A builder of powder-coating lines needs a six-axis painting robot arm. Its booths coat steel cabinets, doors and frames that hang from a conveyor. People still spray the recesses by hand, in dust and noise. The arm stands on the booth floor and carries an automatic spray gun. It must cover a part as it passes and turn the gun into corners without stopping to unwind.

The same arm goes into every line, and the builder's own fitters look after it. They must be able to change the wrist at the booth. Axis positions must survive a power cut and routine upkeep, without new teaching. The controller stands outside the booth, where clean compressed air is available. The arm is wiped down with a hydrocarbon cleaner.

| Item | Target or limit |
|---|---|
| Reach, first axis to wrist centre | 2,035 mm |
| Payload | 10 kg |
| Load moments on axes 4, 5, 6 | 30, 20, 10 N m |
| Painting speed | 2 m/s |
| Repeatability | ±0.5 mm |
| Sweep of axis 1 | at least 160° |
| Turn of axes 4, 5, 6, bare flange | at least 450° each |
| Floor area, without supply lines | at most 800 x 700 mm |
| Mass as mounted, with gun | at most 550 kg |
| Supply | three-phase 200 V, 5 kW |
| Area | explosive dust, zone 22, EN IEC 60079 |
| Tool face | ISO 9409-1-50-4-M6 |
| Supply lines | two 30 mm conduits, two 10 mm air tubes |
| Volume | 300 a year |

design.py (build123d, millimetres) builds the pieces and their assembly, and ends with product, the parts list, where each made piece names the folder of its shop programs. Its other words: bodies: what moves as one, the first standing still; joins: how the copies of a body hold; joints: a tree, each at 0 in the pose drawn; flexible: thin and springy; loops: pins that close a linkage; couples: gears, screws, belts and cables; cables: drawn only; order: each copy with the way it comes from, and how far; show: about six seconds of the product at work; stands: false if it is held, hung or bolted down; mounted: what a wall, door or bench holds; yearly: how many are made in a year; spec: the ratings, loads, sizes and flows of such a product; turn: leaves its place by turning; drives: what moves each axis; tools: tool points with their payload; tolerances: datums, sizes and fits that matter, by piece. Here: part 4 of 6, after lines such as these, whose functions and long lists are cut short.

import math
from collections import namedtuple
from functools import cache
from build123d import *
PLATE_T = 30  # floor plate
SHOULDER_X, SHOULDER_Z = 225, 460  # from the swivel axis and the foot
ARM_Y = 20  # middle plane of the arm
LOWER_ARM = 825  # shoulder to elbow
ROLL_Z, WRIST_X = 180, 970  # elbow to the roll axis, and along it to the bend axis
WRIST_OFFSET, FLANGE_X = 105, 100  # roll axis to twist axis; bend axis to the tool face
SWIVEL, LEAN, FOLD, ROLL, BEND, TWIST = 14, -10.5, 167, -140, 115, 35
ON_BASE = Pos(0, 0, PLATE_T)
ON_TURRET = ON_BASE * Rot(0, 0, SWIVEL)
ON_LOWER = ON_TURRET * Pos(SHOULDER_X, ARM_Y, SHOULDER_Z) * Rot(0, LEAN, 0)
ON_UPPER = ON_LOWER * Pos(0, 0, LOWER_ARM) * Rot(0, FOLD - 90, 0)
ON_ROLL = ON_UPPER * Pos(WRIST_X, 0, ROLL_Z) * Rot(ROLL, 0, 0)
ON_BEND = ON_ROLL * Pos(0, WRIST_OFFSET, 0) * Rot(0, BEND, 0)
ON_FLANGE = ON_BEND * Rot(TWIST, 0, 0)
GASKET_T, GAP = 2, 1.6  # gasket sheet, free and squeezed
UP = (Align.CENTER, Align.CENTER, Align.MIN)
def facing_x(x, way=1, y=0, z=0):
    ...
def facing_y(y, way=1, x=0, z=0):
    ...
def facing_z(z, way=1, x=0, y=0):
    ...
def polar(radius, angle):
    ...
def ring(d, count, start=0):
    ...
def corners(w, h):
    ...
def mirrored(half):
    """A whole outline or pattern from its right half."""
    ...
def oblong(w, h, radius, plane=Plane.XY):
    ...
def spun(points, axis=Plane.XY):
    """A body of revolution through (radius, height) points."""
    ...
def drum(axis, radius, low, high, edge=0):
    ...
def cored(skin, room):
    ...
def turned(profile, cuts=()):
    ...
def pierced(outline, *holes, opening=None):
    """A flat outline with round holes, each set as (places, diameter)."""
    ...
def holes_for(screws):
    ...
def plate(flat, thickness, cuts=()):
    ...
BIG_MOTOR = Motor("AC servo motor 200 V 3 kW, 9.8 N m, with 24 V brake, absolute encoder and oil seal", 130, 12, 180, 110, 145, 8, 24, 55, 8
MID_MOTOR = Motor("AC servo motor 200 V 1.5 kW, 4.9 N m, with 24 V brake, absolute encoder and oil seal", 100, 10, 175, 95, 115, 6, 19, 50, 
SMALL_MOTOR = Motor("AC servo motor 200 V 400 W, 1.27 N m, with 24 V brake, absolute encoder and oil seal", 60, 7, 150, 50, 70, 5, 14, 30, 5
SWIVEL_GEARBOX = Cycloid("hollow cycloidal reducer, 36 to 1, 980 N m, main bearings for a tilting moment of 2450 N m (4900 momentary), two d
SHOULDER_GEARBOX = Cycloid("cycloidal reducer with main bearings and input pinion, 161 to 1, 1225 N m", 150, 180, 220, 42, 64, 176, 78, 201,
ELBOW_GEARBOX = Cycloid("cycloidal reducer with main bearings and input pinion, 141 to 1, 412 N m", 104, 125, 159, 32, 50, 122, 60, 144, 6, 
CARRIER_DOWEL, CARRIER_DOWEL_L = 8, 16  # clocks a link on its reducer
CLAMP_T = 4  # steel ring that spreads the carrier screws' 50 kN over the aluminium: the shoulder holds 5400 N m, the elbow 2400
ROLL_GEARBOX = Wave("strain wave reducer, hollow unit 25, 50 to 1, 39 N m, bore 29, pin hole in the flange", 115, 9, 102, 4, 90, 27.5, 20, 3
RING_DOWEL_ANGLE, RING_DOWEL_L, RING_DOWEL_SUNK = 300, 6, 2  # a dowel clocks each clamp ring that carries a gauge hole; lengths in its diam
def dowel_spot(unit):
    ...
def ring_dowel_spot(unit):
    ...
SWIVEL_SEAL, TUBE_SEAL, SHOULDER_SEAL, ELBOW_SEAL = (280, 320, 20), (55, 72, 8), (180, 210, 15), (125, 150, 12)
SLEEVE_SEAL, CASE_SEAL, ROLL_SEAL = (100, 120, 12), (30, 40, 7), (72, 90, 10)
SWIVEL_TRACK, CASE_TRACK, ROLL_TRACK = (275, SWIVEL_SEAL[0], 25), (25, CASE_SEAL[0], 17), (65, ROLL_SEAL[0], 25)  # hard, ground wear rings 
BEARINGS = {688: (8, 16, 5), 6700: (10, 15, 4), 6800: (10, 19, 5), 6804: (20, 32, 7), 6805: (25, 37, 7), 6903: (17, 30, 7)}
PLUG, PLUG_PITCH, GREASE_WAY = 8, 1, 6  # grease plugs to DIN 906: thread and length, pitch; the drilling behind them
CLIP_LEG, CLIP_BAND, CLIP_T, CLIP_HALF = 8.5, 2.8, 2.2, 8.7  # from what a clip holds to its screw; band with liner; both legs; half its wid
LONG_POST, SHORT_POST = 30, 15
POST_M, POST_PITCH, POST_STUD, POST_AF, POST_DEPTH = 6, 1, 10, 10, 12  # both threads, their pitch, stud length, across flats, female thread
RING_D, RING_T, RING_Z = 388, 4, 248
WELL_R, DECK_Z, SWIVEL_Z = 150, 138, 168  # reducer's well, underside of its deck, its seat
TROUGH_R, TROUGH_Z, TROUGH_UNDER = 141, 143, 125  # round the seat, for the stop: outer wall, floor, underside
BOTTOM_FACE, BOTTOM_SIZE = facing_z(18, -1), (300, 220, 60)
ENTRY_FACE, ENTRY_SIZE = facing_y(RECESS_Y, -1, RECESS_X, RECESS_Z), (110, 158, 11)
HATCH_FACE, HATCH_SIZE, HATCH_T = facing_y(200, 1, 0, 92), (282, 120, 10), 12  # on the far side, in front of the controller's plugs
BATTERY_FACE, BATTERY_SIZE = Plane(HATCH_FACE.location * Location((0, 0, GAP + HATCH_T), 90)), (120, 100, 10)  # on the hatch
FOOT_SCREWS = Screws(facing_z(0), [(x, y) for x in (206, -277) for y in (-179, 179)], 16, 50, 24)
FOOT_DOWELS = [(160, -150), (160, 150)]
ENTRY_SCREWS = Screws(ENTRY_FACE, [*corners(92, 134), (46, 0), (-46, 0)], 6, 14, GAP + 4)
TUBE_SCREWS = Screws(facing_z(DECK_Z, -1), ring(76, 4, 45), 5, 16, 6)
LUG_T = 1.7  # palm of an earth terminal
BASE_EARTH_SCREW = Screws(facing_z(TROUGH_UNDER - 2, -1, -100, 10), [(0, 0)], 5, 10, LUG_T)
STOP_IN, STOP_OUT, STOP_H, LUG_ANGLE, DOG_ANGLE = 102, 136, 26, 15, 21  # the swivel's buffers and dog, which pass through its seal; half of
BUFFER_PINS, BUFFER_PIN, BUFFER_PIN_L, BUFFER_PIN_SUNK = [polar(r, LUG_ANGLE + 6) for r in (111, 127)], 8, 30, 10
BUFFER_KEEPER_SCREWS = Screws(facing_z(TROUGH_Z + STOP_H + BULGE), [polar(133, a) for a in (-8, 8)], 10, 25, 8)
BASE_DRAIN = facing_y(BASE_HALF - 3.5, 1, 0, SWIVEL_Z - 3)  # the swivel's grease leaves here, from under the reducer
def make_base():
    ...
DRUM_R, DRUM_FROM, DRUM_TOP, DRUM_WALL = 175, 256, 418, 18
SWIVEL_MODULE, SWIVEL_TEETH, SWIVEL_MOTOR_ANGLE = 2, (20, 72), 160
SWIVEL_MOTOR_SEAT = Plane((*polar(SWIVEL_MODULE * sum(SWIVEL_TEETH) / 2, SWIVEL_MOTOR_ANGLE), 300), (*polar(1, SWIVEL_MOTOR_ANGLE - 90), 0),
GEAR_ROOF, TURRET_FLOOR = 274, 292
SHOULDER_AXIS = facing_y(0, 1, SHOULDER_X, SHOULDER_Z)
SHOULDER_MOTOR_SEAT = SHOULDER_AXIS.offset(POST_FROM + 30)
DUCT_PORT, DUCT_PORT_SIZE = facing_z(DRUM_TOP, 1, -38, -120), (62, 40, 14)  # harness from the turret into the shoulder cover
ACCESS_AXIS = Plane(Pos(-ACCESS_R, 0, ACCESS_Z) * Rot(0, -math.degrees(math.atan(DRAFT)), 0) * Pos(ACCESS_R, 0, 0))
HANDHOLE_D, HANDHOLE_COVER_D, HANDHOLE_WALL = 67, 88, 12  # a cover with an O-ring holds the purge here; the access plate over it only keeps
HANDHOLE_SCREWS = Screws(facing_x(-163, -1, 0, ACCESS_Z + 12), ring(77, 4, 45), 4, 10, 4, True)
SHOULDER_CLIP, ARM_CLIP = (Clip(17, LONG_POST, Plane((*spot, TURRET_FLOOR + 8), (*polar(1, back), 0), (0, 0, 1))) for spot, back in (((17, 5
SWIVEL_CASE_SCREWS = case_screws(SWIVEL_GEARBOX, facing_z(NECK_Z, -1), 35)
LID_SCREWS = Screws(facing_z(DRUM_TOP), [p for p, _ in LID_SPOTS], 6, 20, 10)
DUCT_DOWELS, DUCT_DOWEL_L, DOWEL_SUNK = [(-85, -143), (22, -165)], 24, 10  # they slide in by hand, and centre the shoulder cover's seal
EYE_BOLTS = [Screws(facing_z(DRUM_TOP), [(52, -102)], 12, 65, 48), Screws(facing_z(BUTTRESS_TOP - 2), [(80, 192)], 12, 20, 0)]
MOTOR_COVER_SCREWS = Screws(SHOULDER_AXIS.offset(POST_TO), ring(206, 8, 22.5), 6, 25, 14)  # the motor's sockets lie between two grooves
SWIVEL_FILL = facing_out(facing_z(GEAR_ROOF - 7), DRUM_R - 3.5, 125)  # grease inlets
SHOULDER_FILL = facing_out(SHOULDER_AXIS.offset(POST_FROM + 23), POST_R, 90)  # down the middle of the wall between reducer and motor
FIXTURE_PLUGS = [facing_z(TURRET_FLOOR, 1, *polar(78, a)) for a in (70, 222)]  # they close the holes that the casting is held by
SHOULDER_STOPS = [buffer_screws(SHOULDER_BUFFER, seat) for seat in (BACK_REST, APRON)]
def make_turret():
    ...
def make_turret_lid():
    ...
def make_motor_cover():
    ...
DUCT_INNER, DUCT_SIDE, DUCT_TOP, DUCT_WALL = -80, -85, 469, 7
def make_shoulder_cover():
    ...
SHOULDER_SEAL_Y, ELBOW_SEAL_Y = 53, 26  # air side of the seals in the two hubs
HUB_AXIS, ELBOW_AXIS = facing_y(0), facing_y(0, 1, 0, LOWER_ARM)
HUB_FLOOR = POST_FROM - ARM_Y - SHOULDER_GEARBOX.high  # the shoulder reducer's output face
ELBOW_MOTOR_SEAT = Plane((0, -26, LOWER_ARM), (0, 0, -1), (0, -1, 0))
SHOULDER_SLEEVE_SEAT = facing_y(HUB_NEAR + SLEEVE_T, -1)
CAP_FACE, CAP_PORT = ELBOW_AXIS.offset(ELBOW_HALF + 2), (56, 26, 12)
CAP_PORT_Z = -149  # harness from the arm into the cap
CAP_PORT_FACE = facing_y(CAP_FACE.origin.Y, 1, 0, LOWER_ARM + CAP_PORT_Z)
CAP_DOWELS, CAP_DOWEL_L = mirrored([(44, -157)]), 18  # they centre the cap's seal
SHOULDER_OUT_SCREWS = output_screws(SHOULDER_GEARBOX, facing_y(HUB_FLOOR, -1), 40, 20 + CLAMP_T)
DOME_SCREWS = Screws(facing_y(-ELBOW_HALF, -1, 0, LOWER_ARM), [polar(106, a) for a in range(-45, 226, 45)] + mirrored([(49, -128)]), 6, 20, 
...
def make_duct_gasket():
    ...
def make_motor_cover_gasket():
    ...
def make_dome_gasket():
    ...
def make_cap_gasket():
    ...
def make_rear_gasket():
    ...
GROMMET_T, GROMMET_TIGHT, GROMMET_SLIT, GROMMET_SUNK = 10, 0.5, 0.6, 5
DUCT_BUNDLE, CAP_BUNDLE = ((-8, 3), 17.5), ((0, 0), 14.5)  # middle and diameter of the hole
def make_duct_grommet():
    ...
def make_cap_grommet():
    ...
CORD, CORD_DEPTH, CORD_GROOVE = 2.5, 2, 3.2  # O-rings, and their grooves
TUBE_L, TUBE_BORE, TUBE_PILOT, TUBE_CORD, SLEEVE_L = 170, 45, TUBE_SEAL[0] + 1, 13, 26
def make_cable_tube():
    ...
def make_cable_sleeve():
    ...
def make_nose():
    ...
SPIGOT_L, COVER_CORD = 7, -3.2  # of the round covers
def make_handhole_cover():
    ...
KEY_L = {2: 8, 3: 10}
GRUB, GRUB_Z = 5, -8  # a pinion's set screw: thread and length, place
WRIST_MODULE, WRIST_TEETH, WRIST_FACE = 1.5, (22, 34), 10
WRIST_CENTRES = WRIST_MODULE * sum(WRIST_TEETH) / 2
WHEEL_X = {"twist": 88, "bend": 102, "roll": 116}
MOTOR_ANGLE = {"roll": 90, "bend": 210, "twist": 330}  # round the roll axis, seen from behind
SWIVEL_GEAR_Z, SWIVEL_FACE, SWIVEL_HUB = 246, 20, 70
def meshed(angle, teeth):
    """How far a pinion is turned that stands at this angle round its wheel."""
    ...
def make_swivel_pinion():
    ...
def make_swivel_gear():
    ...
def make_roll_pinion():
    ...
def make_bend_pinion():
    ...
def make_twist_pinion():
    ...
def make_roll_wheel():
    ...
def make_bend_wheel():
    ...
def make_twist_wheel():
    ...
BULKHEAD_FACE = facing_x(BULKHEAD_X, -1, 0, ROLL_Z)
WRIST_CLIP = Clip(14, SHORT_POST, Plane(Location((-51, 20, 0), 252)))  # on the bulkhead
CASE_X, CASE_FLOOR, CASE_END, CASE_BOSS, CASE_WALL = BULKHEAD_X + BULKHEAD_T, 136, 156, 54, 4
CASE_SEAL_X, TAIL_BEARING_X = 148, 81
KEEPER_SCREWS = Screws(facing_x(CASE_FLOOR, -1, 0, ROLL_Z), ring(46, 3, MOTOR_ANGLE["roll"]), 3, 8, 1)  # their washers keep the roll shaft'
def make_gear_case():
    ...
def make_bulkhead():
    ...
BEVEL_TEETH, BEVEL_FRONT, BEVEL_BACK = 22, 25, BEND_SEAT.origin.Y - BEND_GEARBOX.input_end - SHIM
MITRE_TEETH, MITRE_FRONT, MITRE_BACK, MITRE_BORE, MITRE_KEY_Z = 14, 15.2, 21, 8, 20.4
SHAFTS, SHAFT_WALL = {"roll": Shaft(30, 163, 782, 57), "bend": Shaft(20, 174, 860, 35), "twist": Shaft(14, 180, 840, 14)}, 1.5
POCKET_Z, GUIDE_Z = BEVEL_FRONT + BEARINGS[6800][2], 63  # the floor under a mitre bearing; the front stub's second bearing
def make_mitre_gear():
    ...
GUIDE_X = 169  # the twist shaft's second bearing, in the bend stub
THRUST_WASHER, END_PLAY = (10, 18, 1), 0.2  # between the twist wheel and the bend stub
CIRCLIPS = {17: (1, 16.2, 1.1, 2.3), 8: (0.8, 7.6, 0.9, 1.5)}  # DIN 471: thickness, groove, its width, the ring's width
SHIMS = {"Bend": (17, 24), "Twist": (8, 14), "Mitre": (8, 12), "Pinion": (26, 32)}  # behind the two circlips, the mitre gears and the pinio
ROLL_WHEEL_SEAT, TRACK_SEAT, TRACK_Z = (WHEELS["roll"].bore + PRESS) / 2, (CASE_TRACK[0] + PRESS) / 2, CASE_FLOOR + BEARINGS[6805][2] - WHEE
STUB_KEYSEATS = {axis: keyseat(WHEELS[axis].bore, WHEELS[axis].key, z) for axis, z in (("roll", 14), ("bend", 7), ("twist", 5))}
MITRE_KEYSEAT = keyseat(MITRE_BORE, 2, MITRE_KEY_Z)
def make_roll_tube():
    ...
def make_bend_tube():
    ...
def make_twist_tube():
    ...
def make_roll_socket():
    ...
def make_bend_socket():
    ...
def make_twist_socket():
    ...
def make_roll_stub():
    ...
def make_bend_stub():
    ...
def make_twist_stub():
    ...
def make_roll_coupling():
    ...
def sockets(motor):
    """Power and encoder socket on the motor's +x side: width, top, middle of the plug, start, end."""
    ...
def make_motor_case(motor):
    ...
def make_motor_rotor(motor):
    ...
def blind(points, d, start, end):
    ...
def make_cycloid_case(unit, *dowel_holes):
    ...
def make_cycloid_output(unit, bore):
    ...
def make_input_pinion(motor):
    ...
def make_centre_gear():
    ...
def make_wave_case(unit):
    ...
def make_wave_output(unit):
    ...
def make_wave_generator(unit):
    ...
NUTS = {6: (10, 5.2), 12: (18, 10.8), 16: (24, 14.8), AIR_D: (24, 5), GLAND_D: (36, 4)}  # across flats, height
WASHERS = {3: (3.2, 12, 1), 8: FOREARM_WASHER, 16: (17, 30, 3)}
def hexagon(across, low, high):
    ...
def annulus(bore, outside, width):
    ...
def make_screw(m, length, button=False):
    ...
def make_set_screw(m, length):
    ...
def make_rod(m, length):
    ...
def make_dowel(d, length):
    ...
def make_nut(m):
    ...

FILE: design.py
def make_lock_nut(m):
    across, height = NUTS[m]
    with BuildPart() as nut:
        add([make_nut(m), spun([(m / 2, height), (0.47 * across, height), (0.47 * across, height + 1.1), (0.4 * across, height + 1.8), (m / 2, height + 1.8)])])
    return nut.part


def make_shim(name):
    return annulus(*SHIMS[name], SHIM)


def make_thrust_washer():
    return annulus(*THRUST_WASHER)


def make_wear_ring(size):
    bore, outside, width = size
    return turned([(bore / 2, 0, 0.3), (outside / 2, 0, 0.8), (outside / 2, width, 0.8), (bore / 2, width, 0.3)])


def make_pull_dowel():
    return cored(make_dowel(6, DUCT_DOWEL_L), drum(Plane.XY, 2, DUCT_DOWEL_L - 6, DUCT_DOWEL_L))


def make_grease_plug():
    return cored(make_rod(PLUG, PLUG), hexagon(4, -4, 0))


def make_washer(m):
    return annulus(*WASHERS[m])


def make_key(width):
    return plate(SlotOverall(KEY_L[width], width), width)


def make_circlip(d):
    t, floor, _, width = CIRCLIPS[d]
    with BuildPart() as clip:
        with BuildSketch():
            with Locations((0, 0.2 * width)):
                Circle(floor / 2 + 0.8 * width)
            with Locations(*mirrored([polar(floor / 2 + 0.7 * width, -66)])):
                Circle(0.85 * width)
                Circle(0.37 * width, mode=Mode.SUBTRACT)
            Circle(floor / 2, mode=Mode.SUBTRACT)
            Rectangle(0.17 * d, d, align=(Align.CENTER, Align.MAX), mode=Mode.SUBTRACT)
        extrude(amount=t)
    return clip.part


def make_inner_ring(number):
    bore, outside, width = BEARINGS[number]
    return annulus(bore, bore + 0.32 * (outside - bore), width)

def make_outer_ring(number):
    bore, outside, width = BEARINGS[number]
    r = (bore + 0.32 * (outside - bore)) / 2 + 0.25
    return turned([(r, 0), (outside / 2, 0, 0.3), (outside / 2, width, 0.3), (r, width)])


def make_lip_seal(size):
    r, outer, w = size[0] / 2, size[1] / 2, size[2]
    h = outer - r
    return turned([(r + 0.25 * h, 0), (outer, 0, 0.1 * w), (outer, w, 0.1 * w), (outer - 0.28 * h, w), (outer - 0.28 * h, 0.28 * w), (r + 0.4 * h, 0.28 * w), (r + 0.4 * h, 0.95 * w),
                   (r + 0.25 * h, 0.95 * w), (r, 0.72 * w), (r + 0.22 * h, 0.28 * w)])


def make_o_ring(bore):
    with BuildPart() as cord:
        Torus(bore / 2 - CORD_DEPTH + CORD / 2, CORD / 2)
    return cord.part


def make_eye_bolt(length):
    with BuildPart() as bolt:
        add(turned([(0, -length), (6, -length, 1), (6, 0), (15, 0), (15, 4), (9, 10), (0, 10)]))
        with Locations(Pos(0, 0, 26) * Rot(90, 0, 0)):
            Torus(21, 6)
    return bolt.part


GLAND_H, GLAND_THREAD, FITTING_H, FITTING_THREAD = 76, 8, 24, 14
CONDUIT_D, CONDUIT_SEAT = 30, 46  # the conduit ends in the gland's ferrule
GLAND_BORE, GLAND_SEAL_D, GLAND_SEAL_Z, GLAND_SEAL_L = 21.5, 28, 10, 14
SIGNAL_CABLE_D, POWER_CABLE_D, TAIL_D = 16, 20, 9  # each gland seals and grips one round, filled cable
PIPE_D, PIPE_PITCH, PIPE_THREAD = 13.16, 1.337, 7  # G1/4
BRANCH_H, PURGE_D, PURGE_OUTLETS = 28, 4, ring(12, 3)


def make_gland():
    with BuildPart() as gland:
        add(turned([(GLAND_BORE / 2, -GLAND_THREAD), (GLAND_D / 2, -GLAND_THREAD), (GLAND_D / 2, CONDUIT_SEAT - 6), (18, CONDUIT_SEAT - 6, 1), (18, GLAND_H, 1.5),
                    (CONDUIT_D / 2, GLAND_H), (CONDUIT_D / 2, CONDUIT_SEAT), (GLAND_BORE / 2, CONDUIT_SEAT)]))
        add([cored(hexagon(NUTS[GLAND_D][0], low, high), drum(Plane.XY, GLAND_SEAL_D / 2, low, high)) for low, high in ((0, 7.4), (13, 30))])
        add(drum(Plane.XY, GLAND_SEAL_D / 2, GLAND_SEAL_Z, GLAND_SEAL_Z + GLAND_SEAL_L), mode=Mode.SUBTRACT)
    return gland.part


def make_gland_seal(d):
    """As the gland's nut has closed it on the cable."""
    return annulus(d, GLAND_SEAL_D, GLAND_SEAL_L)


def make_air_fitting():
    with BuildPart() as fitting:
        add(turned([(0, -FITTING_THREAD), (AIR_D / 2, -FITTING_THREAD, 0.6), (AIR_D / 2, 0), (9, 0), (9, FITTING_H, 1), (0, FITTING_H)]))
        add(hexagon(NUTS[AIR_D][0], 0, 5.5))
        with Locations((0, 0, FITTING_H)):
            CounterBoreHole(3.75, 5, 21)
        with Locations(facing_z(-FITTING_THREAD, -1)):
            Hole(PIPE_D / 2, PIPE_THREAD + 3)
    return fitting.part


def make_air_distributor():
    with BuildPart() as branch:
        add([turned([(0, -PIPE_THREAD), (PIPE_D / 2, -PIPE_THREAD, 0.6), (PIPE_D / 2, 6), (11, 6, 1), (11, BRANCH_H, 1), (0, BRANCH_H)]), hexagon(17, 0, 6)])
        add([drum(Plane.XY, 4.5, -PIPE_THREAD, 14), *blind(PURGE_OUTLETS, PURGE_D, 8, BRANCH_H)], mode=Mode.SUBTRACT)
    return branch.part


LUG_W, LUG_END, LUG_TUBE, LUG_BARREL, EARTH_D = 9.5, 18.25, 5.5, 8, 3.8


def make_earth_terminal():
    barrel, neck = facing_x(0, 1, 0, LUG_TUBE / 2), LUG_END - LUG_BARREL
    with BuildPart() as lug:
        with BuildSketch():
            Circle(LUG_W / 2)
            Polygon((0, -LUG_W / 2), (LUG_W / 2, -LUG_W / 2), (neck + 1, -2), (neck + 1, 2), (LUG_W / 2, LUG_W / 2), (0, LUG_W / 2), align=None)
            Circle(2.65, mode=Mode.SUBTRACT)
        extrude(amount=LUG_T)
        add(drum(barrel, LUG_TUBE / 2 - 0.02, neck - 1, LUG_END))
        add(drum(barrel, EARTH_D / 2, neck, LUG_END), mode=Mode.SUBTRACT)
    return lug.part


def make_standoff():
    with BuildPart() as standoff:
        add([hexagon(5.5, 0, STANDOFF_H), drum(Plane.XY, 1.5, -STANDOFF_STUD, 0)])
        with Locations((0, 0, STANDOFF_H)):
            Hole(1.5, STANDOFF_STUD)
    return standoff.part


def make_clip_post(height):
    down = (Align.CENTER, Align.CENTER, Align.MAX)
    with BuildPart() as standoff:
        Cylinder(0.59 * POST_AF, height, align=UP)
        chamfer(standoff.edges().filter_by(GeomType.CIRCLE), 0.08 * POST_AF)  # turned ends, which cut the hexagon's corners
        with BuildSketch():
            RegularPolygon(POST_AF / 2, 6, major_radius=False, rotation=30)
        extrude(amount=height, mode=Mode.INTERSECT)
        with Locations((0, 0, height)):
            Cylinder(POST_M / 2, POST_DEPTH, align=down, mode=Mode.SUBTRACT)  # female thread, at its major diameter
        Cylinder(POST_M / 2 - 0.65 * POST_PITCH, 1.5 * POST_PITCH, align=down)  # undercut
        with Locations((0, 0, -1.5 * POST_PITCH)):
            Cylinder(POST_M / 2, POST_STUD - 1.5 * POST_PITCH, align=down)  # stud
        chamfer(standoff.edges().group_by(Axis.Z)[0], 0.6 * POST_PITCH)
    return standoff.part


def make_connector():
    with BuildPart() as connector:
        extrude(pierced(oblong(CONNECTOR_FLANGE, CONNECTOR_FLANGE, 5), (corners(CONNECTOR_HOLES, CONNECTOR_HOLES), CONNECTOR_HOLE)), CONNECTOR_T)
        add(turned([(0, -SOCKET_L), (CONNECTOR_D / 2, -SOCKET_L, 1), (CONNECTOR_D / 2, 9), (20.5, 9), (20.5, 26, 1), (16, 26), (12, PLUG_L), (0, PLUG_L)]))
    return connector.part


CELL_H = 22


def make_battery():
    with BuildPart() as pack:
        extrude(pierced(oblong(76, 16, 4), holes_for(CELL_SCREWS)), CELL_SCREWS.grip)
        extrude(oblong(56, 38, 5), CELL_H)
    return pack.part


def make_twin_socket():
    middle = facing_z(0, 1, 0, TWIN_SOCKET_Y)
    with BuildPart() as socket:
        extrude(pierced(oblong(48, 8, 2, middle), holes_for(TWIN_SOCKET_SCREWS)), TWIN_SOCKET_SCREWS.grip)
        extrude(oblong(28, 8, 1, middle), TWIN_SOCKET_H)
    return socket.part


def clip_middle(d):
    """Of what a clip holds, from its screw."""
    return 0, -d / 2 - CLIP_LEG, d / 2 + CLIP_BAND


def make_hose_clip(d):
    _, y, z = clip_middle(d)
    with BuildPart() as clip:
        with BuildSketch(Plane.YZ):
            with Locations((y, 0)):
                Rectangle(7.5 - y, CLIP_T, align=(Align.MIN, Align.MIN))
        extrude(amount=7.5, both=True)
        Hole(3.2)
        loop = facing_x(0, 1, y, z)
        add(drum(loop, z - 0.02, -CLIP_HALF, CLIP_HALF))
        add(drum(loop, d / 2, -CLIP_HALF, CLIP_HALF), mode=Mode.SUBTRACT)
    return clip.part


def make_gun_body():
    with BuildPart() as gun:
        add(spun([(5, GUN_TAIL), (8, GUN_TAIL), (8, -45), (22, -45, 3), (22, 12), (26, 14), (26, 175, 30), (17, 210, 30), (17, GUN_NOZZLE), (12, GUN_NOZZLE), (12, GUN_NOZZLE + 20), (5, GUN_NOZZLE + 20)]))
        extrude(oblong(22, 46, 4, facing_x(14)), GUN_PAD - 14)
        with Locations(GUN_SCREWS.face):
            with Locations(*GUN_SCREWS.points):
                Hole(GUN_SCREWS.m / 2, 14)
    return gun.part


def make_gun_nozzle():
    return spun([(12, GUN_NOZZLE), (20, GUN_NOZZLE, 3), (20, GUN_TIP - 60, 60), (8, GUN_TIP - 20), (6, GUN_TIP), (3, GUN_TIP), (5, GUN_NOZZLE + 20), (12, GUN_NOZZLE + 20)])


# ---------------------------------------------------------------- places
def on(frame, plane, rise=0, turn=0):
    return frame * plane.location * Location((0, 0, rise), turn)


def seats(frame, screws):
    return [frame * screws.face.location * Pos(*point, screws.grip) for point in screws.points]


def screw(screws):
    return make_screw(screws.m, screws.length, screws.button)


def key_place(shaft, seat):
    return shaft * seat.floor.location


def ring_dowel_place(seat, unit):
    return seat * Pos(*ring_dowel_spot(unit), -RING_DOWEL_SUNK * unit.pin)


OVER = Rot(180, 0, 0)
AT_SWIVEL_MOTOR, AT_SHOULDER_MOTOR, AT_ELBOW_MOTOR = on(ON_TURRET, SWIVEL_MOTOR_SEAT), on(ON_TURRET, SHOULDER_MOTOR_SEAT), on(ON_LOWER, ELBOW_MOTOR_SEAT)
AT_SWIVEL_ROTOR = ON_TURRET * Location(SWIVEL_MOTOR_SEAT.origin, meshed(SWIVEL_MOTOR_ANGLE, SWIVEL_TEETH))
AT_BULKHEAD = on(ON_UPPER, BULKHEAD_FACE)
AT_MOTOR = {axis: AT_BULKHEAD * Location((*polar(WRIST_CENTRES, angle), 0), 0 if axis == "roll" else 90) for axis, angle in MOTOR_ANGLE.items()}
AT_ROTOR = {axis: AT_BULKHEAD * Location((*polar(WRIST_CENTRES, angle), 0), meshed(angle, WRIST_TEETH)) for axis, angle in MOTOR_ANGLE.items()}
AT_WHEEL = {axis: on(ON_UPPER, ROLL_AXIS, x) for axis, x in WHEEL_X.items()}
AT_ROLL_SEAT, AT_BEND_SEAT, AT_TWIST_SEAT = on(ON_UPPER, ROLL_SEAT), on(ON_ROLL, BEND_SEAT), on(ON_BEND, TWIST_SEAT)
AT_BEVEL_PINION, AT_BEVEL_WHEEL = on(ON_ROLL, facing_x(0, -1), 0, 180 / BEVEL_TEETH), on(ON_ROLL, facing_y(0))
AT_MITRES = [on(ON_ROLL, facing_x(0, -1), 0, 180 / MITRE_TEETH), AT_BEVEL_WHEEL, AT_BEVEL_WHEEL * Pos(0, 0, WRIST_OFFSET) * OVER, on(ON_BEND, facing_x(0), 0, 180 / MITRE_TEETH - BEND)]
AT_FRONT_COVER, AT_PORT_COVER, AT_KNUCKLE_COVER = on(ON_ROLL, FRONT_COVER_SCREWS.face), on(ON_ROLL, PORT_COVER_SCREWS.face), on(ON_BEND, KNUCKLE_COVER_SCREWS.face)
AT_TUBE, AT_HANDHOLE = ON_BASE * Pos(0, 0, DECK_Z - TUBE_SCREWS.grip), on(ON_TURRET, HANDHOLE_SCREWS.face)
AT_GLANDS, AT_AIR_PORTS = (seats(ON_BASE, ENTRY_SCREWS._replace(points=points)) for points in (GLANDS, AIR_PORTS))
AT_DISTRIBUTOR = AT_AIR_PORTS[0] * Pos(0, 0, -FITTING_THREAD) * OVER
AT_BATTERY_COVER, AT_HATCH = on(ON_BASE, BATTERY_FACE, GAP), on(ON_BASE, HATCH_FACE, GAP)
AT_BRACKET, AT_BOARD, AT_GUN = ON_BASE * ON_BRACKET, on(ON_BASE, STANDOFFS.face, STANDOFF_H), ON_FLANGE * ON_GUN
AT_LUGS = [place * Location((0, 0, -LUG_T), turn) for place, turn in zip(seats(ON_BASE, BASE_EARTH_SCREW) + seats(AT_BRACKET, BRACKET_EARTH_SCREWS), (90, 180, 180))]
CLIPS = {"base": ("base", ON_BASE, BASE_CLIP), "shoulder": ("turret", ON_TURRET, SHOULDER_CLIP), "arm": ("turret", ON_TURRET, ARM_CLIP),
         "elbow": ("lower", ON_LOWER, ELBOW_CLIP), "wrist": ("upper", AT_BULKHEAD, WRIST_CLIP)}  # body, frame, clip
AT_POST = {name: on(frame, clip.seat) for name, (_, frame, clip) in CLIPS.items()}
AT_CLIP = {name: on(frame, clip.seat, clip.post) for name, (_, frame, clip) in CLIPS.items()}
AT_CONNECTORS = [on(AT_BRACKET, CONNECTOR_SCREWS.face) * Pos(*point) for point in CONNECTORS]
GREASE_PLUGS = [(body, on(frame, face, -1)) for body, frame, faces in (
    ("turret", ON_TURRET, [*FIXTURE_PLUGS, SWIVEL_FILL, SHOULDER_FILL]), ("base", ON_BASE, [BASE_DRAIN]), ("lower", ON_LOWER, [SHOULDER_DRAIN, ELBOW_FILL]), ("upper", ON_UPPER, [ELBOW_DRAIN, *CASE_PORTS]),
    ("roll", ON_ROLL, [s.face.offset(s.grip) for s in (FRONT_COVER_SCREWS, PORT_COVER_SCREWS)]), ("bend", ON_BEND, [KNUCKLE_COVER_SCREWS.face.offset(KNUCKLE_COVER_SCREWS.grip), KNUCKLE_VENT])) for face in faces]
AT_CARRIERS = [(ON_BASE * Pos(0, 0, SWIVEL_Z), SWIVEL_GEARBOX), (on(ON_LOWER, HUB_AXIS, HUB_FLOOR), SHOULDER_GEARBOX), (on(ON_UPPER, ELBOW_OUTPUT), ELBOW_GEARBOX)]
AT_SET_SCREWS = [on(rotor, facing_y(motor.shaft / 2 + GRUB, 1, 0, GRUB_Z)) for rotor, motor in ((AT_SWIVEL_ROTOR, MID_MOTOR), *((place, SMALL_MOTOR) for place in AT_ROTOR.values()))]
AT_PINION_BEARINGS = [AT_BEVEL_PINION * Pos(0, 0, z - ROLL_FLOOR) for z in (0, PINION_SPAN - BEARINGS[6804][2])]
AT_MITRE_BEARINGS = [place * Pos(0, 0, BEVEL_FRONT + free) for place, free in zip(AT_MITRES, (0, 0, FLOAT))]
AT_GUIDE_BEARINGS = [on(ON_UPPER, ROLL_AXIS, GUIDE_X), AT_MITRES[0] * Pos(0, 0, GUIDE_Z)]
AT_COUPLING = on(ON_UPPER, ROLL_AXIS, SHAFTS["roll"].end)
AT_SOCKET = {"roll": AT_COUPLING * OVER, "bend": AT_BEVEL_PINION * Pos(0, 0, WRIST_X - SHAFTS["bend"].end), "twist": AT_MITRES[0] * Pos(0, 0, WRIST_X - SHAFTS["twist"].end)}


# ---------------------------------------------------------------- harness
def way(body, frame, *points):
    return [(body, (frame * Pos(*point)).position) for point in points]


def lane(trunk, radius, angle):
    """The corners of one cable in a bundle that starts upright."""
    offset, heading, result = Vector(polar(radius, angle)), (trunk[1][1] - trunk[0][1]).normalized(), []
    for (body, corner), (_, following) in zip(trunk, [*trunk[1:], (None, 2 * trunk[-1][1] - trunk[-2][1])]):
        ahead = (following - corner).normalized()
        mitre = offset - heading * offset.dot(ahead) / (1 + heading.dot(ahead))
        result.append((body, corner + mitre))
        offset, heading = mitre - ahead * mitre.dot(ahead), ahead
    return result


def cable(d, finish, corners_, radius=45):
    """Each corner of the way becomes a bend."""
    legs = [b - a for (_, a), (_, b) in zip(corners_, corners_[1:])]
    turns = [0, *(math.tan(math.radians(a.get_angle(b)) / 2) for a, b in zip(legs, legs[1:])), 0]
    room = [0.97 * leg.length / max(a + b, 0.001) for leg, a, b in zip(legs, turns, turns[1:])]
    points = [(*corners_[0], legs[0])]
    for k, (body, corner) in enumerate(corners_[1:-1], 1):
        run = max(min(radius, room[k - 1], room[k]) * turns[k], 1)
        points += [(body, corner - legs[k - 1].normalized() * run, legs[k - 1]), (body, corner + legs[k].normalized() * run, legs[k])]
    points.append((*corners_[-1], legs[-1]))
    return {"d": d, "finish": finish, "through": [[body, list(point), list(heading.normalized())] for body, point, heading in points]}


def in_clip(name):
    body, _, clip = CLIPS[name]
    return way(body, AT_CLIP[name] * Pos(clip_middle(clip.d)), (CLIP_HALF, 0, 0), (-CLIP_HALF, 0, 0))


def clip_height(clip):
    return clip.seat.origin.Z + clip.post + clip_middle(clip.d)[2]


# The lines lie untwisted in the middle of each range; a loop in the base and a coil in the elbow cap keep the twist under 180 degrees a metre
# Between clips and grommets they run in a braided sleeve against chafing, which is left out
CAP_COIL = [(0, -95), (70, -52), (70, 42), (0, 78), (-58, 48), (-52, 0), (0, 0)]
LOOP_Z, FORK_Z, IN_DUCT = clip_height(BASE_CLIP), clip_height(ARM_CLIP), DUCT_PORT.from_local_coords(DUCT_BUNDLE[0])
BASE_LOOP = [*way("base", ON_BASE, (0, 0, 128), (0, 0, LOOP_Z), (50, -158, LOOP_Z), (-66, -158, LOOP_Z)), *in_clip("base")[::-1], *way("base", ON_BASE, (-66, -36, LOOP_Z))]  # from the cable tube to the clip

# A stretch of the harness: its corners, and the radius and angle in the bundle of each motor's power cable, encoder cable and purge tube.
Stretch = namedtuple("Stretch", "corners lanes")
POWER, ENCODER, PURGE = range(3)
LANES = {"swivel": [(8.5, 141), (10.5, 106)], "shoulder": [(7.5, 38), (10.5, 81), (6.7, 96)], "elbow": [(8.5, 198), (7.7, 274), (10.5, 255)],
         "roll": [(4.6, 312), (10.5, 314), (10.5, 292)], "bend": [(1.5, 144), (6.7, 242)], "twist": [(9.5, 343), (10.5, 233)]}  # 25 across
TURRET_LANES = {"swivel": [(5, 176), (5.3, 105)], "shoulder": [(4, 356), (7, 70), (5.3, 254)]}  # 18 across
ARM_LANES = {"elbow": [(1.3, 247), (7.3, 264), (7.3, 232)], "roll": [(6.3, 68), (7.3, 328), (7.3, 296)], "bend": [(6.3, 126), (7.3, 168)], "twist": [(6.3, 11), (7.3, 200)]}  # 18.5 across
ELBOW_LANES = {"elbow": [(2.1, 68), (4.1, 278), (4.1, 219)]}  # 12.2 across
WRIST_LANES = {"roll": [(4.6, 78), (5.6, 300), (5.6, 258)], "bend": [(4.6, 159), (1.6, 253)], "twist": [(4.6, 357), (5.6, 217)]}  # 15.2 across
STRETCHES = [  # up the cable tube, through the shoulder cover, the lower arm and the elbow cap
    Stretch(way("base", ON_BASE, (0, 0, 128), (0, 0, 150)), LANES),
    Stretch([*way("turret", ON_TURRET, (0, 9.5, FORK_Z)), *in_clip("shoulder")], TURRET_LANES),
    Stretch(way("turret", ON_TURRET, (0, 104, FORK_Z)), {"swivel": TURRET_LANES["swivel"]}),
    Stretch(way("turret", ON_TURRET, (0, 88, FORK_Z), (100, 162, 385), (153, 172, 423)), {"shoulder": TURRET_LANES["shoulder"]}),
    Stretch([*way("turret", ON_TURRET, (-3.5, -9, FORK_Z)), *in_clip("arm"),
             *way("turret", ON_TURRET, *[(IN_DUCT.X, IN_DUCT.Y, z) for z in (FORK_Z, DRUM_TOP - GROMMET_SUNK, 445)], (20, -122, 445), (62, -139, 445), (SHOULDER_X, -139, 455)),
             *way("lower", ON_LOWER, (0, -38, -5), (0, -38, 140))], ARM_LANES),
    Stretch([*way("lower", ON_LOWER, (0, -49, 640)), *in_clip("elbow"), *way("lower", ON_LOWER, (0, -49, 732))], ELBOW_LANES),
    Stretch([*way("lower", ON_LOWER, (0, 15, 560), *[(0, y, LOWER_ARM + CAP_PORT_Z) for y in (15, CAP_FACE.origin.Y - GROMMET_SUNK, 134)], *[(x, 136, LOWER_ARM + z) for x, z in CAP_COIL]),
             *way("upper", ON_UPPER, (0, 86, 0), (17, 86, 47), (27, 75, 75), (53, 75, 146), (50, 76.5, 171)), *in_clip("wrist"), *way("upper", ON_UPPER, (50, 54, 241), (0, 56, 236), (-70, 54, 236))], WRIST_LANES),
]
POWER_D = {"swivel": 8, "shoulder": 10, "elbow": 8, "roll": 6, "bend": 6, "twist": 6}
POWER_PINS = {"swivel": (1, (0, -5)), "shoulder": (0, (0, 0)), "elbow": (1, (0, 5)), "roll": (2, (-6, 0)), "bend": (2, (1, -4)), "twist": (2, (1, 4))}  # connector, and place on it
PURGE_ENDS = {"roll": [], "elbow": way("lower", ON_LOWER, (-30, -70, 760), (-56, -110, 778)), "shoulder": []}
PLUG_TOP = BOARD_T + 6  # of the sockets on the board


def in_harness(axis, line):
    """One line's way from behind the clip in the base to where it leaves the bundle."""
    stretches = [stretch for stretch in STRETCHES if axis in stretch.lanes]
    trunk, run = [corner for stretch in stretches for corner in stretch.corners], []
    for stretch in stretches:
        run += lane(trunk, *stretch.lanes[axis][line])[len(run):len(run) + len(stretch.corners)]
    return lane(BASE_LOOP, *LANES[axis][line])[:0:-1] + run[1:]


def to_motor(axis, line):
    """And on to the motor's socket."""
    body, place, motor = {"swivel": ("turret", AT_SWIVEL_MOTOR, MID_MOTOR), "shoulder": ("turret", AT_SHOULDER_MOTOR, BIG_MOTOR),
                          "elbow": ("lower", AT_ELBOW_MOTOR, MID_MOTOR)}.get(axis) or ("upper", AT_MOTOR[axis], SMALL_MOTOR)
    _, _, x, start, end = sockets(motor)[line]
    run = in_harness(axis, line)
    if motor is SMALL_MOTOR:
        loop = (place.inverse() * Pos(run[-1][1])).position
        return run + way(body, place, (loop.X, loop.Y, motor.length + 36), (x, 0, motor.length + 36), (x, 0, end))
    return run + way(body, place, (x, 0, 55 + 15 * line), (x, 0, start))


def power_cable(axis):
    connector, (u, v) = POWER_PINS[axis]
    start = behind(connector, (u, v), 30) if connector < 2 else behind(connector, (u, v), 21) + behind(connector, (u - 14, v - 62), 21)[1:]  # clear of the turning loop
    return cable(POWER_D[axis], "orange rubber", start + to_motor(axis, POWER))


def encoder_cable(axis, socket):
    start = way("base", AT_BOARD, (*socket, PLUG_TOP), (*socket, PLUG_TOP + 16), (60, 0.4 * socket[1] - 12, PLUG_TOP + 8), (90, 0.4 * socket[1] - 12, PLUG_TOP + 8))
    return cable(4, "green rubber", start + to_motor(axis, ENCODER))


def purge_tube(axis, outlet):
    start = way("base", AT_DISTRIBUTOR, (*outlet, BRANCH_H), (*outlet, BRANCH_H + 22)) + way("base", ON_BASE * Pos(0, *outlet), (-180, -10, 90), (-115, -12, 54))
    return cable(PURGE_D, "blue plastic", start + in_harness(axis, PURGE) + PURGE_ENDS[axis])


# Inside the base the power cable forks into a tail for each plug; the potted breakout is left out
BREAKOUT = 90


def to_plug(connector, aside):
    """Along the floor, under the hand's way from the hatch, and up into a plug."""
    return way("base", ON_BASE, (-185, 99 + aside, 47)) + way("base", AT_CONNECTORS[connector], (-29, -aside - 5, PLUG_L + aside), (0, 0, PLUG_L + aside), (0, 0, PLUG_L))


def power_tail(connector, core):
    return cable(TAIL_D, "black rubber", way("base", AT_GLANDS[1], (*core, -BREAKOUT), (*core, -BREAKOUT - 60)) + to_plug(connector, 32 + 10 * connector))


def behind(connector, pin, run):
    return way("base", AT_CONNECTORS[connector], (*pin, -SOCKET_L), (*pin, -SOCKET_L - run))


def earth_wire(lug, connector, pin, *between):
    """Between lists corners in the terminal's frame."""
    return cable(EARTH_D, "yellow rubber", behind(connector, pin, 20) + way("base", lug, *between, (LUG_END + 14, 0, LUG_TUBE / 2), (LUG_END, 0, LUG_TUBE / 2)), 18)


def battery_lead(colour, side, twin, socket):
    """It runs round the bracket's end, and is long enough for the hatch to be laid beside the base."""
    start = way("base", AT_BATTERY_COVER * OVER * Pos(twin + side, TWIN_SOCKET_Y + 2), (0, 0, TWIN_SOCKET_H), (0, 0, 40), (20, -190, 45))
    return cable(1.5, f"{colour} rubber", start + way("base", AT_BOARD * Pos(side, side), (-100, 50, 50 + twin), (*socket, 40 + twin), (*socket, PLUG_TOP)), 20)


def pack_lead(colour, side):
    place = AT_BATTERY_COVER * OVER * Pos(TWIN_SOCKET_WAYS[0] + side, 0)
    return cable(1.5, f"{colour} rubber", way("base", place, (0, 0, CELL_H), (0, 0, CELL_H + 14), (0, TWIN_SOCKET_Y - 2, CELL_H + 14), (0, TWIN_SOCKET_Y - 2, TWIN_SOCKET_H)))


POLES = (("red", 1), ("black", -1))


def supply(place, start, *ends):
    """A line that droops from the entry plate to the floor."""
    return way("base", place, (0, 0, start), (0, 0, start + 90)) + way("base", Location(), *ends)


# Powder hose and gun cable are taped together and hang free from the clip to the gun; they are drawn as one line, without their run from the booth's feed
POWDER_HOSE = [
    *way("upper", ON_UPPER, *[(x, BAR_HOLES[-1] - clip_middle(HOSE_D)[1], BAR_LOW - clip_middle(HOSE_D)[2]) for x in (BAR_X - 30, BAR_X + 8, BAR_X + 50)], (99, 250, -40), (230, 250, -98), (380, 235, -88), (523, 190, 1), (620, 110, 125), (900, 78, 112), (1000, 55, 100), (1062, 10, 112)),
    *way("flange", ON_FLANGE, (-70, 10, 105), (55, -14, 100), (128, -16, 62), (146, -20, 2)),
]
GUN_LOOP = way("flange", ON_FLANGE, (150, 18, -6), (174, 102, 35), (162, 197, 104), (145, 290, 330), (180, 110, 400)) + way("flange", AT_GUN, (0, 0, GUN_TAIL))


# ---------------------------------------------------------------- assembly
if __name__ == "__main__":
    mid_case, mid_rotor, small_case, small_rotor = make_motor_case(MID_MOTOR), make_motor_rotor(MID_MOTOR), make_motor_case(SMALL_MOTOR), make_motor_rotor(SMALL_MOTOR)
    sleeve, sleeve_seal, mitre_gear, hose_bar, stop_buffer, connector = make_cable_sleeve(), make_lip_seal(SLEEVE_SEAL), make_mitre_gear(), make_hose_bar(), make_stop_buffer(), make_connector()
    shoulder_buffer, elbow_buffer = make_shoulder_buffer(), make_elbow_buffer()
    assembly = Compound(children=[
        Pos(PLATE_X, 0, 0) * make_floor_plate(),  # Floor plate-1
        *[ON_PLATE * Pos(*p, ANCHOR_L - PLATE_T) * make_rod(16, ANCHOR_L) for p in ANCHORS],  # Anchor stud
        *[ON_PLATE * Pos(*p) * make_nut(16) for p in ANCHORS],  # Anchor nut
        *[ON_PLATE * Pos(*p, LEVELLER_L - PLATE_T) * make_set_screw(12, LEVELLER_L) for p in LEVELLERS],  # Levelling screw
        *[ON_PLATE * Pos(*p) * make_nut(12) for p in LEVELLERS],  # Levelling nut
        *[ON_BASE * Pos(*p, -FOOT_DOWEL_L / 2) * make_dowel(12, FOOT_DOWEL_L) for p in FOOT_DOWELS],  # Foot dowel
        ON_BASE * make_base(),  # Base-1
        *[place * OVER * make_washer(16) for place in seats(ON_BASE, FOOT_SCREWS)],  # Foot washer
        on(ON_BASE, BOTTOM_FACE, SQUEEZED) * make_bottom_gasket(),  # Bottom gasket-1
        on(ON_BASE, BOTTOM_FACE, GAP) * make_bottom_cover(),  # Bottom cover-1
        AT_BRACKET * make_connector_bracket(),  # Connector bracket-1
        *[place * connector for place in AT_CONNECTORS[:2]],  # Power connector
        AT_CONNECTORS[2] * make_connector(),  # Wrist connector-1
        AT_CONNECTORS[3] * make_connector(),  # Signal connector-1
        *[AT_POST[name] * make_clip_post(LONG_POST) for name in ("base", "shoulder", "arm")],  # Long clip post
        *[AT_POST[name] * make_clip_post(SHORT_POST) for name in ("elbow", "wrist")],  # Short clip post
        AT_CLIP["base"] * make_hose_clip(BASE_CLIP.d),  # Harness clip-1
        *[AT_CLIP[name] * make_hose_clip(ARM_CLIP.d) for name in ("shoulder", "arm")],  # Turret clip
        AT_CLIP["elbow"] * make_hose_clip(ELBOW_CLIP.d),  # Elbow clip-1
        AT_CLIP["wrist"] * make_hose_clip(WRIST_CLIP.d),  # Wrist clip-1
        *[place * make_earth_terminal() for place in AT_LUGS],  # Earth terminal
        on(ON_BASE, HATCH_FACE, SQUEEZED) * make_hatch_gasket(),  # Hatch gasket-1
        AT_HATCH * make_hatch(),  # Hatch-1
        *[place * make_standoff() for place in seats(ON_BASE, STANDOFFS)],  # Standoff
        AT_BOARD * make_encoder_board(),  # Encoder board-1
        on(ON_BASE, ENTRY_FACE, SQUEEZED) * make_entry_gasket(),  # Entry gasket-1
        on(ON_BASE, ENTRY_FACE, GAP) * make_entry_plate(),  # Entry plate-1
        *[place * make_gland() for place in AT_GLANDS],  # Cable gland
        AT_GLANDS[0] * Pos(0, 0, GLAND_SEAL_Z) * make_gland_seal(SIGNAL_CABLE_D),  # Signal gland seal-1
        AT_GLANDS[1] * Pos(0, 0, GLAND_SEAL_Z) * make_gland_seal(POWER_CABLE_D),  # Power gland seal-1
        *[place * Pos(0, 0, -GLAND_THREAD) * make_nut(GLAND_D) for place in AT_GLANDS],  # Gland locknut
        *[place * make_air_fitting() for place in AT_AIR_PORTS],  # Purge fitting
        *[place * Pos(0, 0, -thickness(ENTRY_SCREWS)) * OVER * make_nut(AIR_D) for place in AT_AIR_PORTS],  # Fitting locknut
        AT_DISTRIBUTOR * make_air_distributor(),  # Purge distributor-1
        on(ON_BASE, BATTERY_FACE, SQUEEZED) * make_battery_gasket(),  # Battery gasket-1
        AT_BATTERY_COVER * make_battery_cover(),  # Battery cover-1

        AT_BATTERY_COVER * OVER * make_battery(),  # Encoder battery-1
        AT_BATTERY_COVER * OVER * make_twin_socket(),  # Twin socket-1
        ON_BASE * Pos(0, 0, RING_Z) * OVER * make_lip_seal(SWIVEL_SEAL),  # Swivel seal-1
        ON_BASE * Pos(0, 0, RING_Z) * make_swivel_ring(),  # Swivel ring-1
        AT_TUBE * make_cable_tube(),  # Cable tube-1
        AT_TUBE * Pos(0, 0, TUBE_CORD) * make_o_ring(TUBE_PILOT),  # Tube O-ring-1
        *[ON_BASE * Pos(x, side * y, TROUGH_Z - BUFFER_PIN_SUNK) * make_dowel(BUFFER_PIN, BUFFER_PIN_L) for side in (1, -1) for x, y in BUFFER_PINS],  # Buffer pin
        *[on(ON_BASE, face) * stop_buffer for face in (facing_z(TROUGH_Z), facing_z(TROUGH_Z + STOP_H, -1))],  # Stop buffer
        on(ON_BASE, BUFFER_KEEPER_SCREWS.face) * make_buffer_keeper(),  # Buffer keeper-1
        *[place * Pos(*dowel_spot(unit), -CARRIER_DOWEL_L / 2) * make_dowel(CARRIER_DOWEL, CARRIER_DOWEL_L) for place, unit in AT_CARRIERS],  # Carrier dowel

        ON_BASE * Pos(0, 0, SWIVEL_Z) * make_cycloid_output(SWIVEL_GEARBOX, SWIVEL_HUB),  # Swivel reducer carrier-1
        ON_TURRET * Pos(0, 0, SWIVEL_Z) * make_cycloid_case(SWIVEL_GEARBOX, (DOG_DOWELS, DOG_DOWEL)),  # Swivel reducer case-1
        ON_TURRET * Pos(0, 0, SWIVEL_Z) * make_centre_gear(),  # Swivel reducer input-1
        ON_TURRET * Pos(0, 0, SWIVEL_GEAR_Z) * make_swivel_gear(),  # Swivel gear-1
        AT_SWIVEL_ROTOR * make_swivel_pinion(),  # Swivel pinion-1
        AT_SWIVEL_MOTOR * mid_case,  # Arm motor case-1
        AT_SWIVEL_ROTOR * mid_rotor,  # Arm motor rotor-1
        on(ON_TURRET, DOG_SCREWS.face, SWIVEL_CASE_SCREWS.grip) * make_stop_dog(),  # Stop dog-1
        *[place * Pos(0, 0, DOG_DOWEL_SUNK - DOG_DOWEL_L) * make_dowel(DOG_DOWEL, DOG_DOWEL_L) for place in seats(ON_TURRET, SWIVEL_CASE_SCREWS._replace(points=DOG_DOWELS))],  # Dog dowel
        ON_TURRET * make_turret(),  # Turret-1
        ON_TURRET * Pos(0, 0, DRUM_FROM - 3) * OVER * make_wear_ring(SWIVEL_TRACK),  # Swivel wear ring-1
        *[on(ON_TURRET, stop.face) * shoulder_buffer for stop in SHOULDER_STOPS],  # Shoulder buffer
        ON_TURRET * Pos(0, 0, GEAR_ROOF + TUBE_SEAL[2] + 1) * OVER * make_lip_seal(TUBE_SEAL),  # Tube seal-1
        on(ON_TURRET, LID_SCREWS.face, SQUEEZED) * make_lid_gasket(),  # Lid gasket-1
        ON_TURRET * make_turret_lid(),  # Turret lid-1
        AT_HANDHOLE * make_handhole_cover(),  # Handhole cover-1
        AT_HANDHOLE * Pos(0, 0, COVER_CORD) * make_o_ring(HANDHOLE_D),  # Handhole O-ring-1
        on(ON_TURRET, ACCESS_AXIS) * make_access_gasket(),  # Access gasket-1
        on(ON_TURRET, ACCESS_AXIS) * make_access_plate(),  # Access plate-1
        seats(ON_TURRET, EYE_BOLTS[0])[0] * make_eye_bolt(EYE_BOLTS[0].length),  # Long eye bolt-1
        seats(ON_TURRET, EYE_BOLTS[1])[0] * Rot(0, 0, 90) * make_eye_bolt(EYE_BOLTS[1].length),  # Eye bolt-1
        *[place * make_grease_plug() for _, place in GREASE_PLUGS],  # Grease plug
        *[place * make_set_screw(GRUB, GRUB) for place in AT_SET_SCREWS],  # Pinion set screw

        AT_SHOULDER_MOTOR * make_motor_case(BIG_MOTOR),  # Shoulder motor case-1
        AT_SHOULDER_MOTOR * make_motor_rotor(BIG_MOTOR),  # Shoulder motor rotor-1
        AT_SHOULDER_MOTOR * make_input_pinion(BIG_MOTOR),  # Shoulder reducer input-1
        on(ON_TURRET, SHOULDER_AXIS, HUB_FLOOR + ARM_Y) * make_cycloid_case(SHOULDER_GEARBOX),  # Shoulder reducer case-1
        on(ON_LOWER, HUB_AXIS, HUB_FLOOR) * make_cycloid_output(SHOULDER_GEARBOX, BIG_MOTOR.shaft + 16),  # Shoulder reducer carrier-1
        on(ON_TURRET, MOTOR_COVER_SCREWS.face, SQUEEZED) * make_motor_cover_gasket(),  # Motor cover gasket-1
        ON_TURRET * make_motor_cover(),  # Motor cover-1
        on(ON_TURRET, DUCT_PORT, SQUEEZED - GAP) * make_duct_gasket(),  # Duct gasket-1
        *[ON_TURRET * Pos(*p, DRUM_TOP - DOWEL_SUNK) * make_pull_dowel() for p in DUCT_DOWELS],  # Cover dowel
        on(ON_TURRET, DUCT_PORT, -GROMMET_SUNK - GROMMET_T) * make_duct_grommet(),  # Duct grommet-1
        ON_TURRET * make_shoulder_cover(),  # Shoulder cover-1
        on(ON_TURRET, SHOULDER_AXIS, DUCT_INNER - 1) * OVER * sleeve_seal,  # Sleeve seal-1
        on(ON_LOWER, SHOULDER_SLEEVE_SEAT) * sleeve,  # Cable sleeve-1
        ON_LOWER * make_lower_arm(),  # Lower arm-1
        on(ON_LOWER, SHOULDER_OUT_SCREWS.face, SHOULDER_OUT_SCREWS.grip - CLAMP_T) * make_shoulder_clamp_ring(),  # Shoulder clamp ring-1
        *[on(ON_LOWER, stop.face) * elbow_buffer for stop in ELBOW_STOPS],  # Elbow buffer
        on(ON_LOWER, HUB_AXIS, SHOULDER_SEAL_Y) * OVER * make_lip_seal(SHOULDER_SEAL),  # Shoulder seal-1
        *[on(ON_LOWER, face, -2) * make_set_screw(6, 8) for face in CLIP_HOLES],  # Blanking screw

        AT_ELBOW_MOTOR * mid_case,  # Arm motor case-2
        AT_ELBOW_MOTOR * mid_rotor,  # Arm motor rotor-2
        AT_ELBOW_MOTOR * make_input_pinion(MID_MOTOR),  # Elbow reducer input-1
        on(ON_LOWER * Pos(0, 0, LOWER_ARM), ELBOW_OUTPUT) * make_cycloid_case(ELBOW_GEARBOX),  # Elbow reducer case-1
        on(ON_UPPER, ELBOW_OUTPUT) * make_cycloid_output(ELBOW_GEARBOX, MID_MOTOR.shaft + 16),  # Elbow reducer carrier-1
        on(ON_LOWER, DOME_SCREWS.face, SQUEEZED) * make_dome_gasket(),  # Dome gasket-1
        ON_LOWER * make_elbow_dome(),  # Elbow dome-1
        on(ON_LOWER, CAP_PORT_FACE, SQUEEZED - GAP) * make_cap_gasket(),  # Cap gasket-1
        *[on(ON_LOWER, CAP_FACE, -DOWEL_SUNK) * Pos(*p) * make_dowel(6, CAP_DOWEL_L) for p in CAP_DOWELS],  # Cap dowel
        on(ON_LOWER, CAP_PORT_FACE, -GROMMET_SUNK - GROMMET_T) * make_cap_grommet(),  # Cap grommet-1
        ON_LOWER * make_elbow_cap(),  # Elbow cap-1
        on(ON_LOWER, CAP_FACE, 1) * sleeve_seal,  # Sleeve seal-2
        on(ON_UPPER, ELBOW_SLEEVE_SEAT) * sleeve,  # Cable sleeve-2

        ON_UPPER * make_wrist_motor_housing(),  # Wrist motor housing-1
        on(ON_UPPER, ELBOW_OUT_SCREWS.face, ELBOW_OUT_SCREWS.grip - CLAMP_T) * make_elbow_clamp_ring(),  # Elbow clamp ring-1
        on(ON_UPPER, HUB_AXIS, ELBOW_SEAL_Y) * make_lip_seal(ELBOW_SEAL),  # Elbow seal-1
        on(ON_UPPER, SIDE_FACE, SQUEEZED) * make_side_gasket(),  # Side gasket-1
        on(ON_UPPER, SIDE_FACE, GAP) * make_side_cover(),  # Side cover-1
        on(ON_UPPER, REAR_SCREWS.face, SQUEEZED) * make_rear_gasket(),  # Rear gasket-1
        ON_UPPER * make_rear_cover(),  # Rear cover-1
        *[on(ON_UPPER, ROLL_AXIS, FOREARM_X - 10.5) * Pos(*p) * make_dowel(6, 20) for p in FOREARM_DOWELS],  # Forearm dowel
        ON_UPPER * make_forearm(),  # Forearm-1
        *[place * OVER * make_washer(FOREARM_SCREWS.m) for place in seats(ON_UPPER, FOREARM_SCREWS)],  # Forearm washer
        *[on(ON_UPPER, BULKHEAD_SCREWS.face, -9.5) * Pos(*p) * make_dowel(6, 32) for p in BULKHEAD_DOWELS],  # Bulkhead dowel
        AT_BULKHEAD * Pos(0, 0, -BULKHEAD_T) * make_gear_case(),  # Gear case-1
        AT_BULKHEAD * make_bulkhead(),  # Bulkhead-1
        *[place * small_case for place in AT_MOTOR.values()],  # Wrist motor case
        *[place * small_rotor for place in AT_ROTOR.values()],  # Wrist motor rotor
        AT_ROTOR["roll"] * make_roll_pinion(),  # Roll pinion-1
        AT_ROTOR["bend"] * make_bend_pinion(),  # Bend pinion-1
        AT_ROTOR["twist"] * make_twist_pinion(),  # Twist pinion-1
        AT_WHEEL["roll"] * make_roll_wheel(),  # Roll wheel-1
        AT_WHEEL["bend"] * make_bend_wheel(),  # Bend wheel-1
        AT_WHEEL["twist"] * make_twist_wheel(),  # Twist wheel-1
        *[key_place(AT_WHEEL[axis], STUB_KEYSEATS[axis]) * make_key(3) for axis in ("roll", "bend")],  # Large key
        *[place * make_key(2) for place in (*[key_place(m, MITRE_KEYSEAT) for m in AT_MITRES], key_place(AT_WHEEL["twist"], STUB_KEYSEATS["twist"]))],  # Small key
        AT_WHEEL["bend"] * OVER * make_shim("Bend"),  # Bend shim-1
        AT_WHEEL["twist"] * OVER * make_shim("Twist"),  # Twist shim-1
        AT_WHEEL["bend"] * OVER * Pos(0, 0, SHIM) * make_circlip(17),  # Bend circlip-1
        AT_WHEEL["twist"] * OVER * Pos(0, 0, SHIM) * make_circlip(8),  # Twist circlip-1
        on(ON_UPPER, ROLL_AXIS, TAIL_BEARING_X) * make_inner_ring(688),  # Twist shaft bearing inner-1
        on(ON_UPPER, ROLL_AXIS, TAIL_BEARING_X) * make_outer_ring(688),  # Twist shaft bearing outer-1
        AT_WHEEL["roll"] * make_inner_ring(6903),  # Bend shaft bearing inner-1
        AT_WHEEL["roll"] * make_outer_ring(6903),  # Bend shaft bearing outer-1
        on(ON_UPPER, ROLL_AXIS, CASE_FLOOR) * make_inner_ring(6805),  # Roll shaft bearing inner-1
        on(ON_UPPER, ROLL_AXIS, CASE_FLOOR) * make_outer_ring(6805),  # Roll shaft bearing outer-1
        *[place * OVER * make_washer(KEEPER_SCREWS.m) for place in seats(ON_UPPER, KEEPER_SCREWS)],  # Keeper washer
        *[place * make_inner_ring(6700) for place in AT_GUIDE_BEARINGS],  # Guide bearing inner
        *[place * make_outer_ring(6700) for place in AT_GUIDE_BEARINGS],  # Guide bearing outer
        AT_WHEEL["twist"] * Pos(0, 0, WRIST_FACE) * make_thrust_washer(),  # Thrust washer-1
        AT_WHEEL["roll"] * Pos(0, 0, TRACK_Z) * make_wear_ring(CASE_TRACK),  # Stub wear ring-1
        on(ON_UPPER, ROLL_AXIS, CASE_SEAL_X + CASE_SEAL[2]) * OVER * make_lip_seal(CASE_SEAL),  # Gear case seal-1
        AT_WHEEL["roll"] * make_roll_stub(),  # Roll stub-1
        AT_WHEEL["bend"] * make_bend_stub(),  # Bend stub-1
        AT_WHEEL["twist"] * make_twist_stub(),  # Twist stub-1
        on(ON_UPPER, ROLL_AXIS, SHAFTS["roll"].start) * make_roll_tube(),  # Roll tube-1
        on(ON_UPPER, ROLL_AXIS, SHAFTS["bend"].start) * make_bend_tube(),  # Bend tube-1
        on(ON_UPPER, ROLL_AXIS, SHAFTS["twist"].start) * make_twist_tube(),  # Twist tube-1
        AT_SOCKET["roll"] * make_roll_socket(),  # Roll socket-1
        AT_SOCKET["bend"] * make_bend_socket(),  # Bend socket-1
        AT_SOCKET["twist"] * make_twist_socket(),  # Twist socket-1
        AT_COUPLING * make_roll_coupling(),  # Roll coupling-1

        AT_ROLL_SEAT * make_wave_generator(ROLL_GEARBOX),  # Roll wave generator-1
        AT_ROLL_SEAT * make_wave_case(ROLL_GEARBOX),  # Roll reducer case-1
        AT_ROLL_SEAT * Rot(0, 0, ROLL) * make_wave_output(ROLL_GEARBOX),  # Roll reducer output-1
        AT_ROLL_SEAT * make_nose(),  # Nose-1
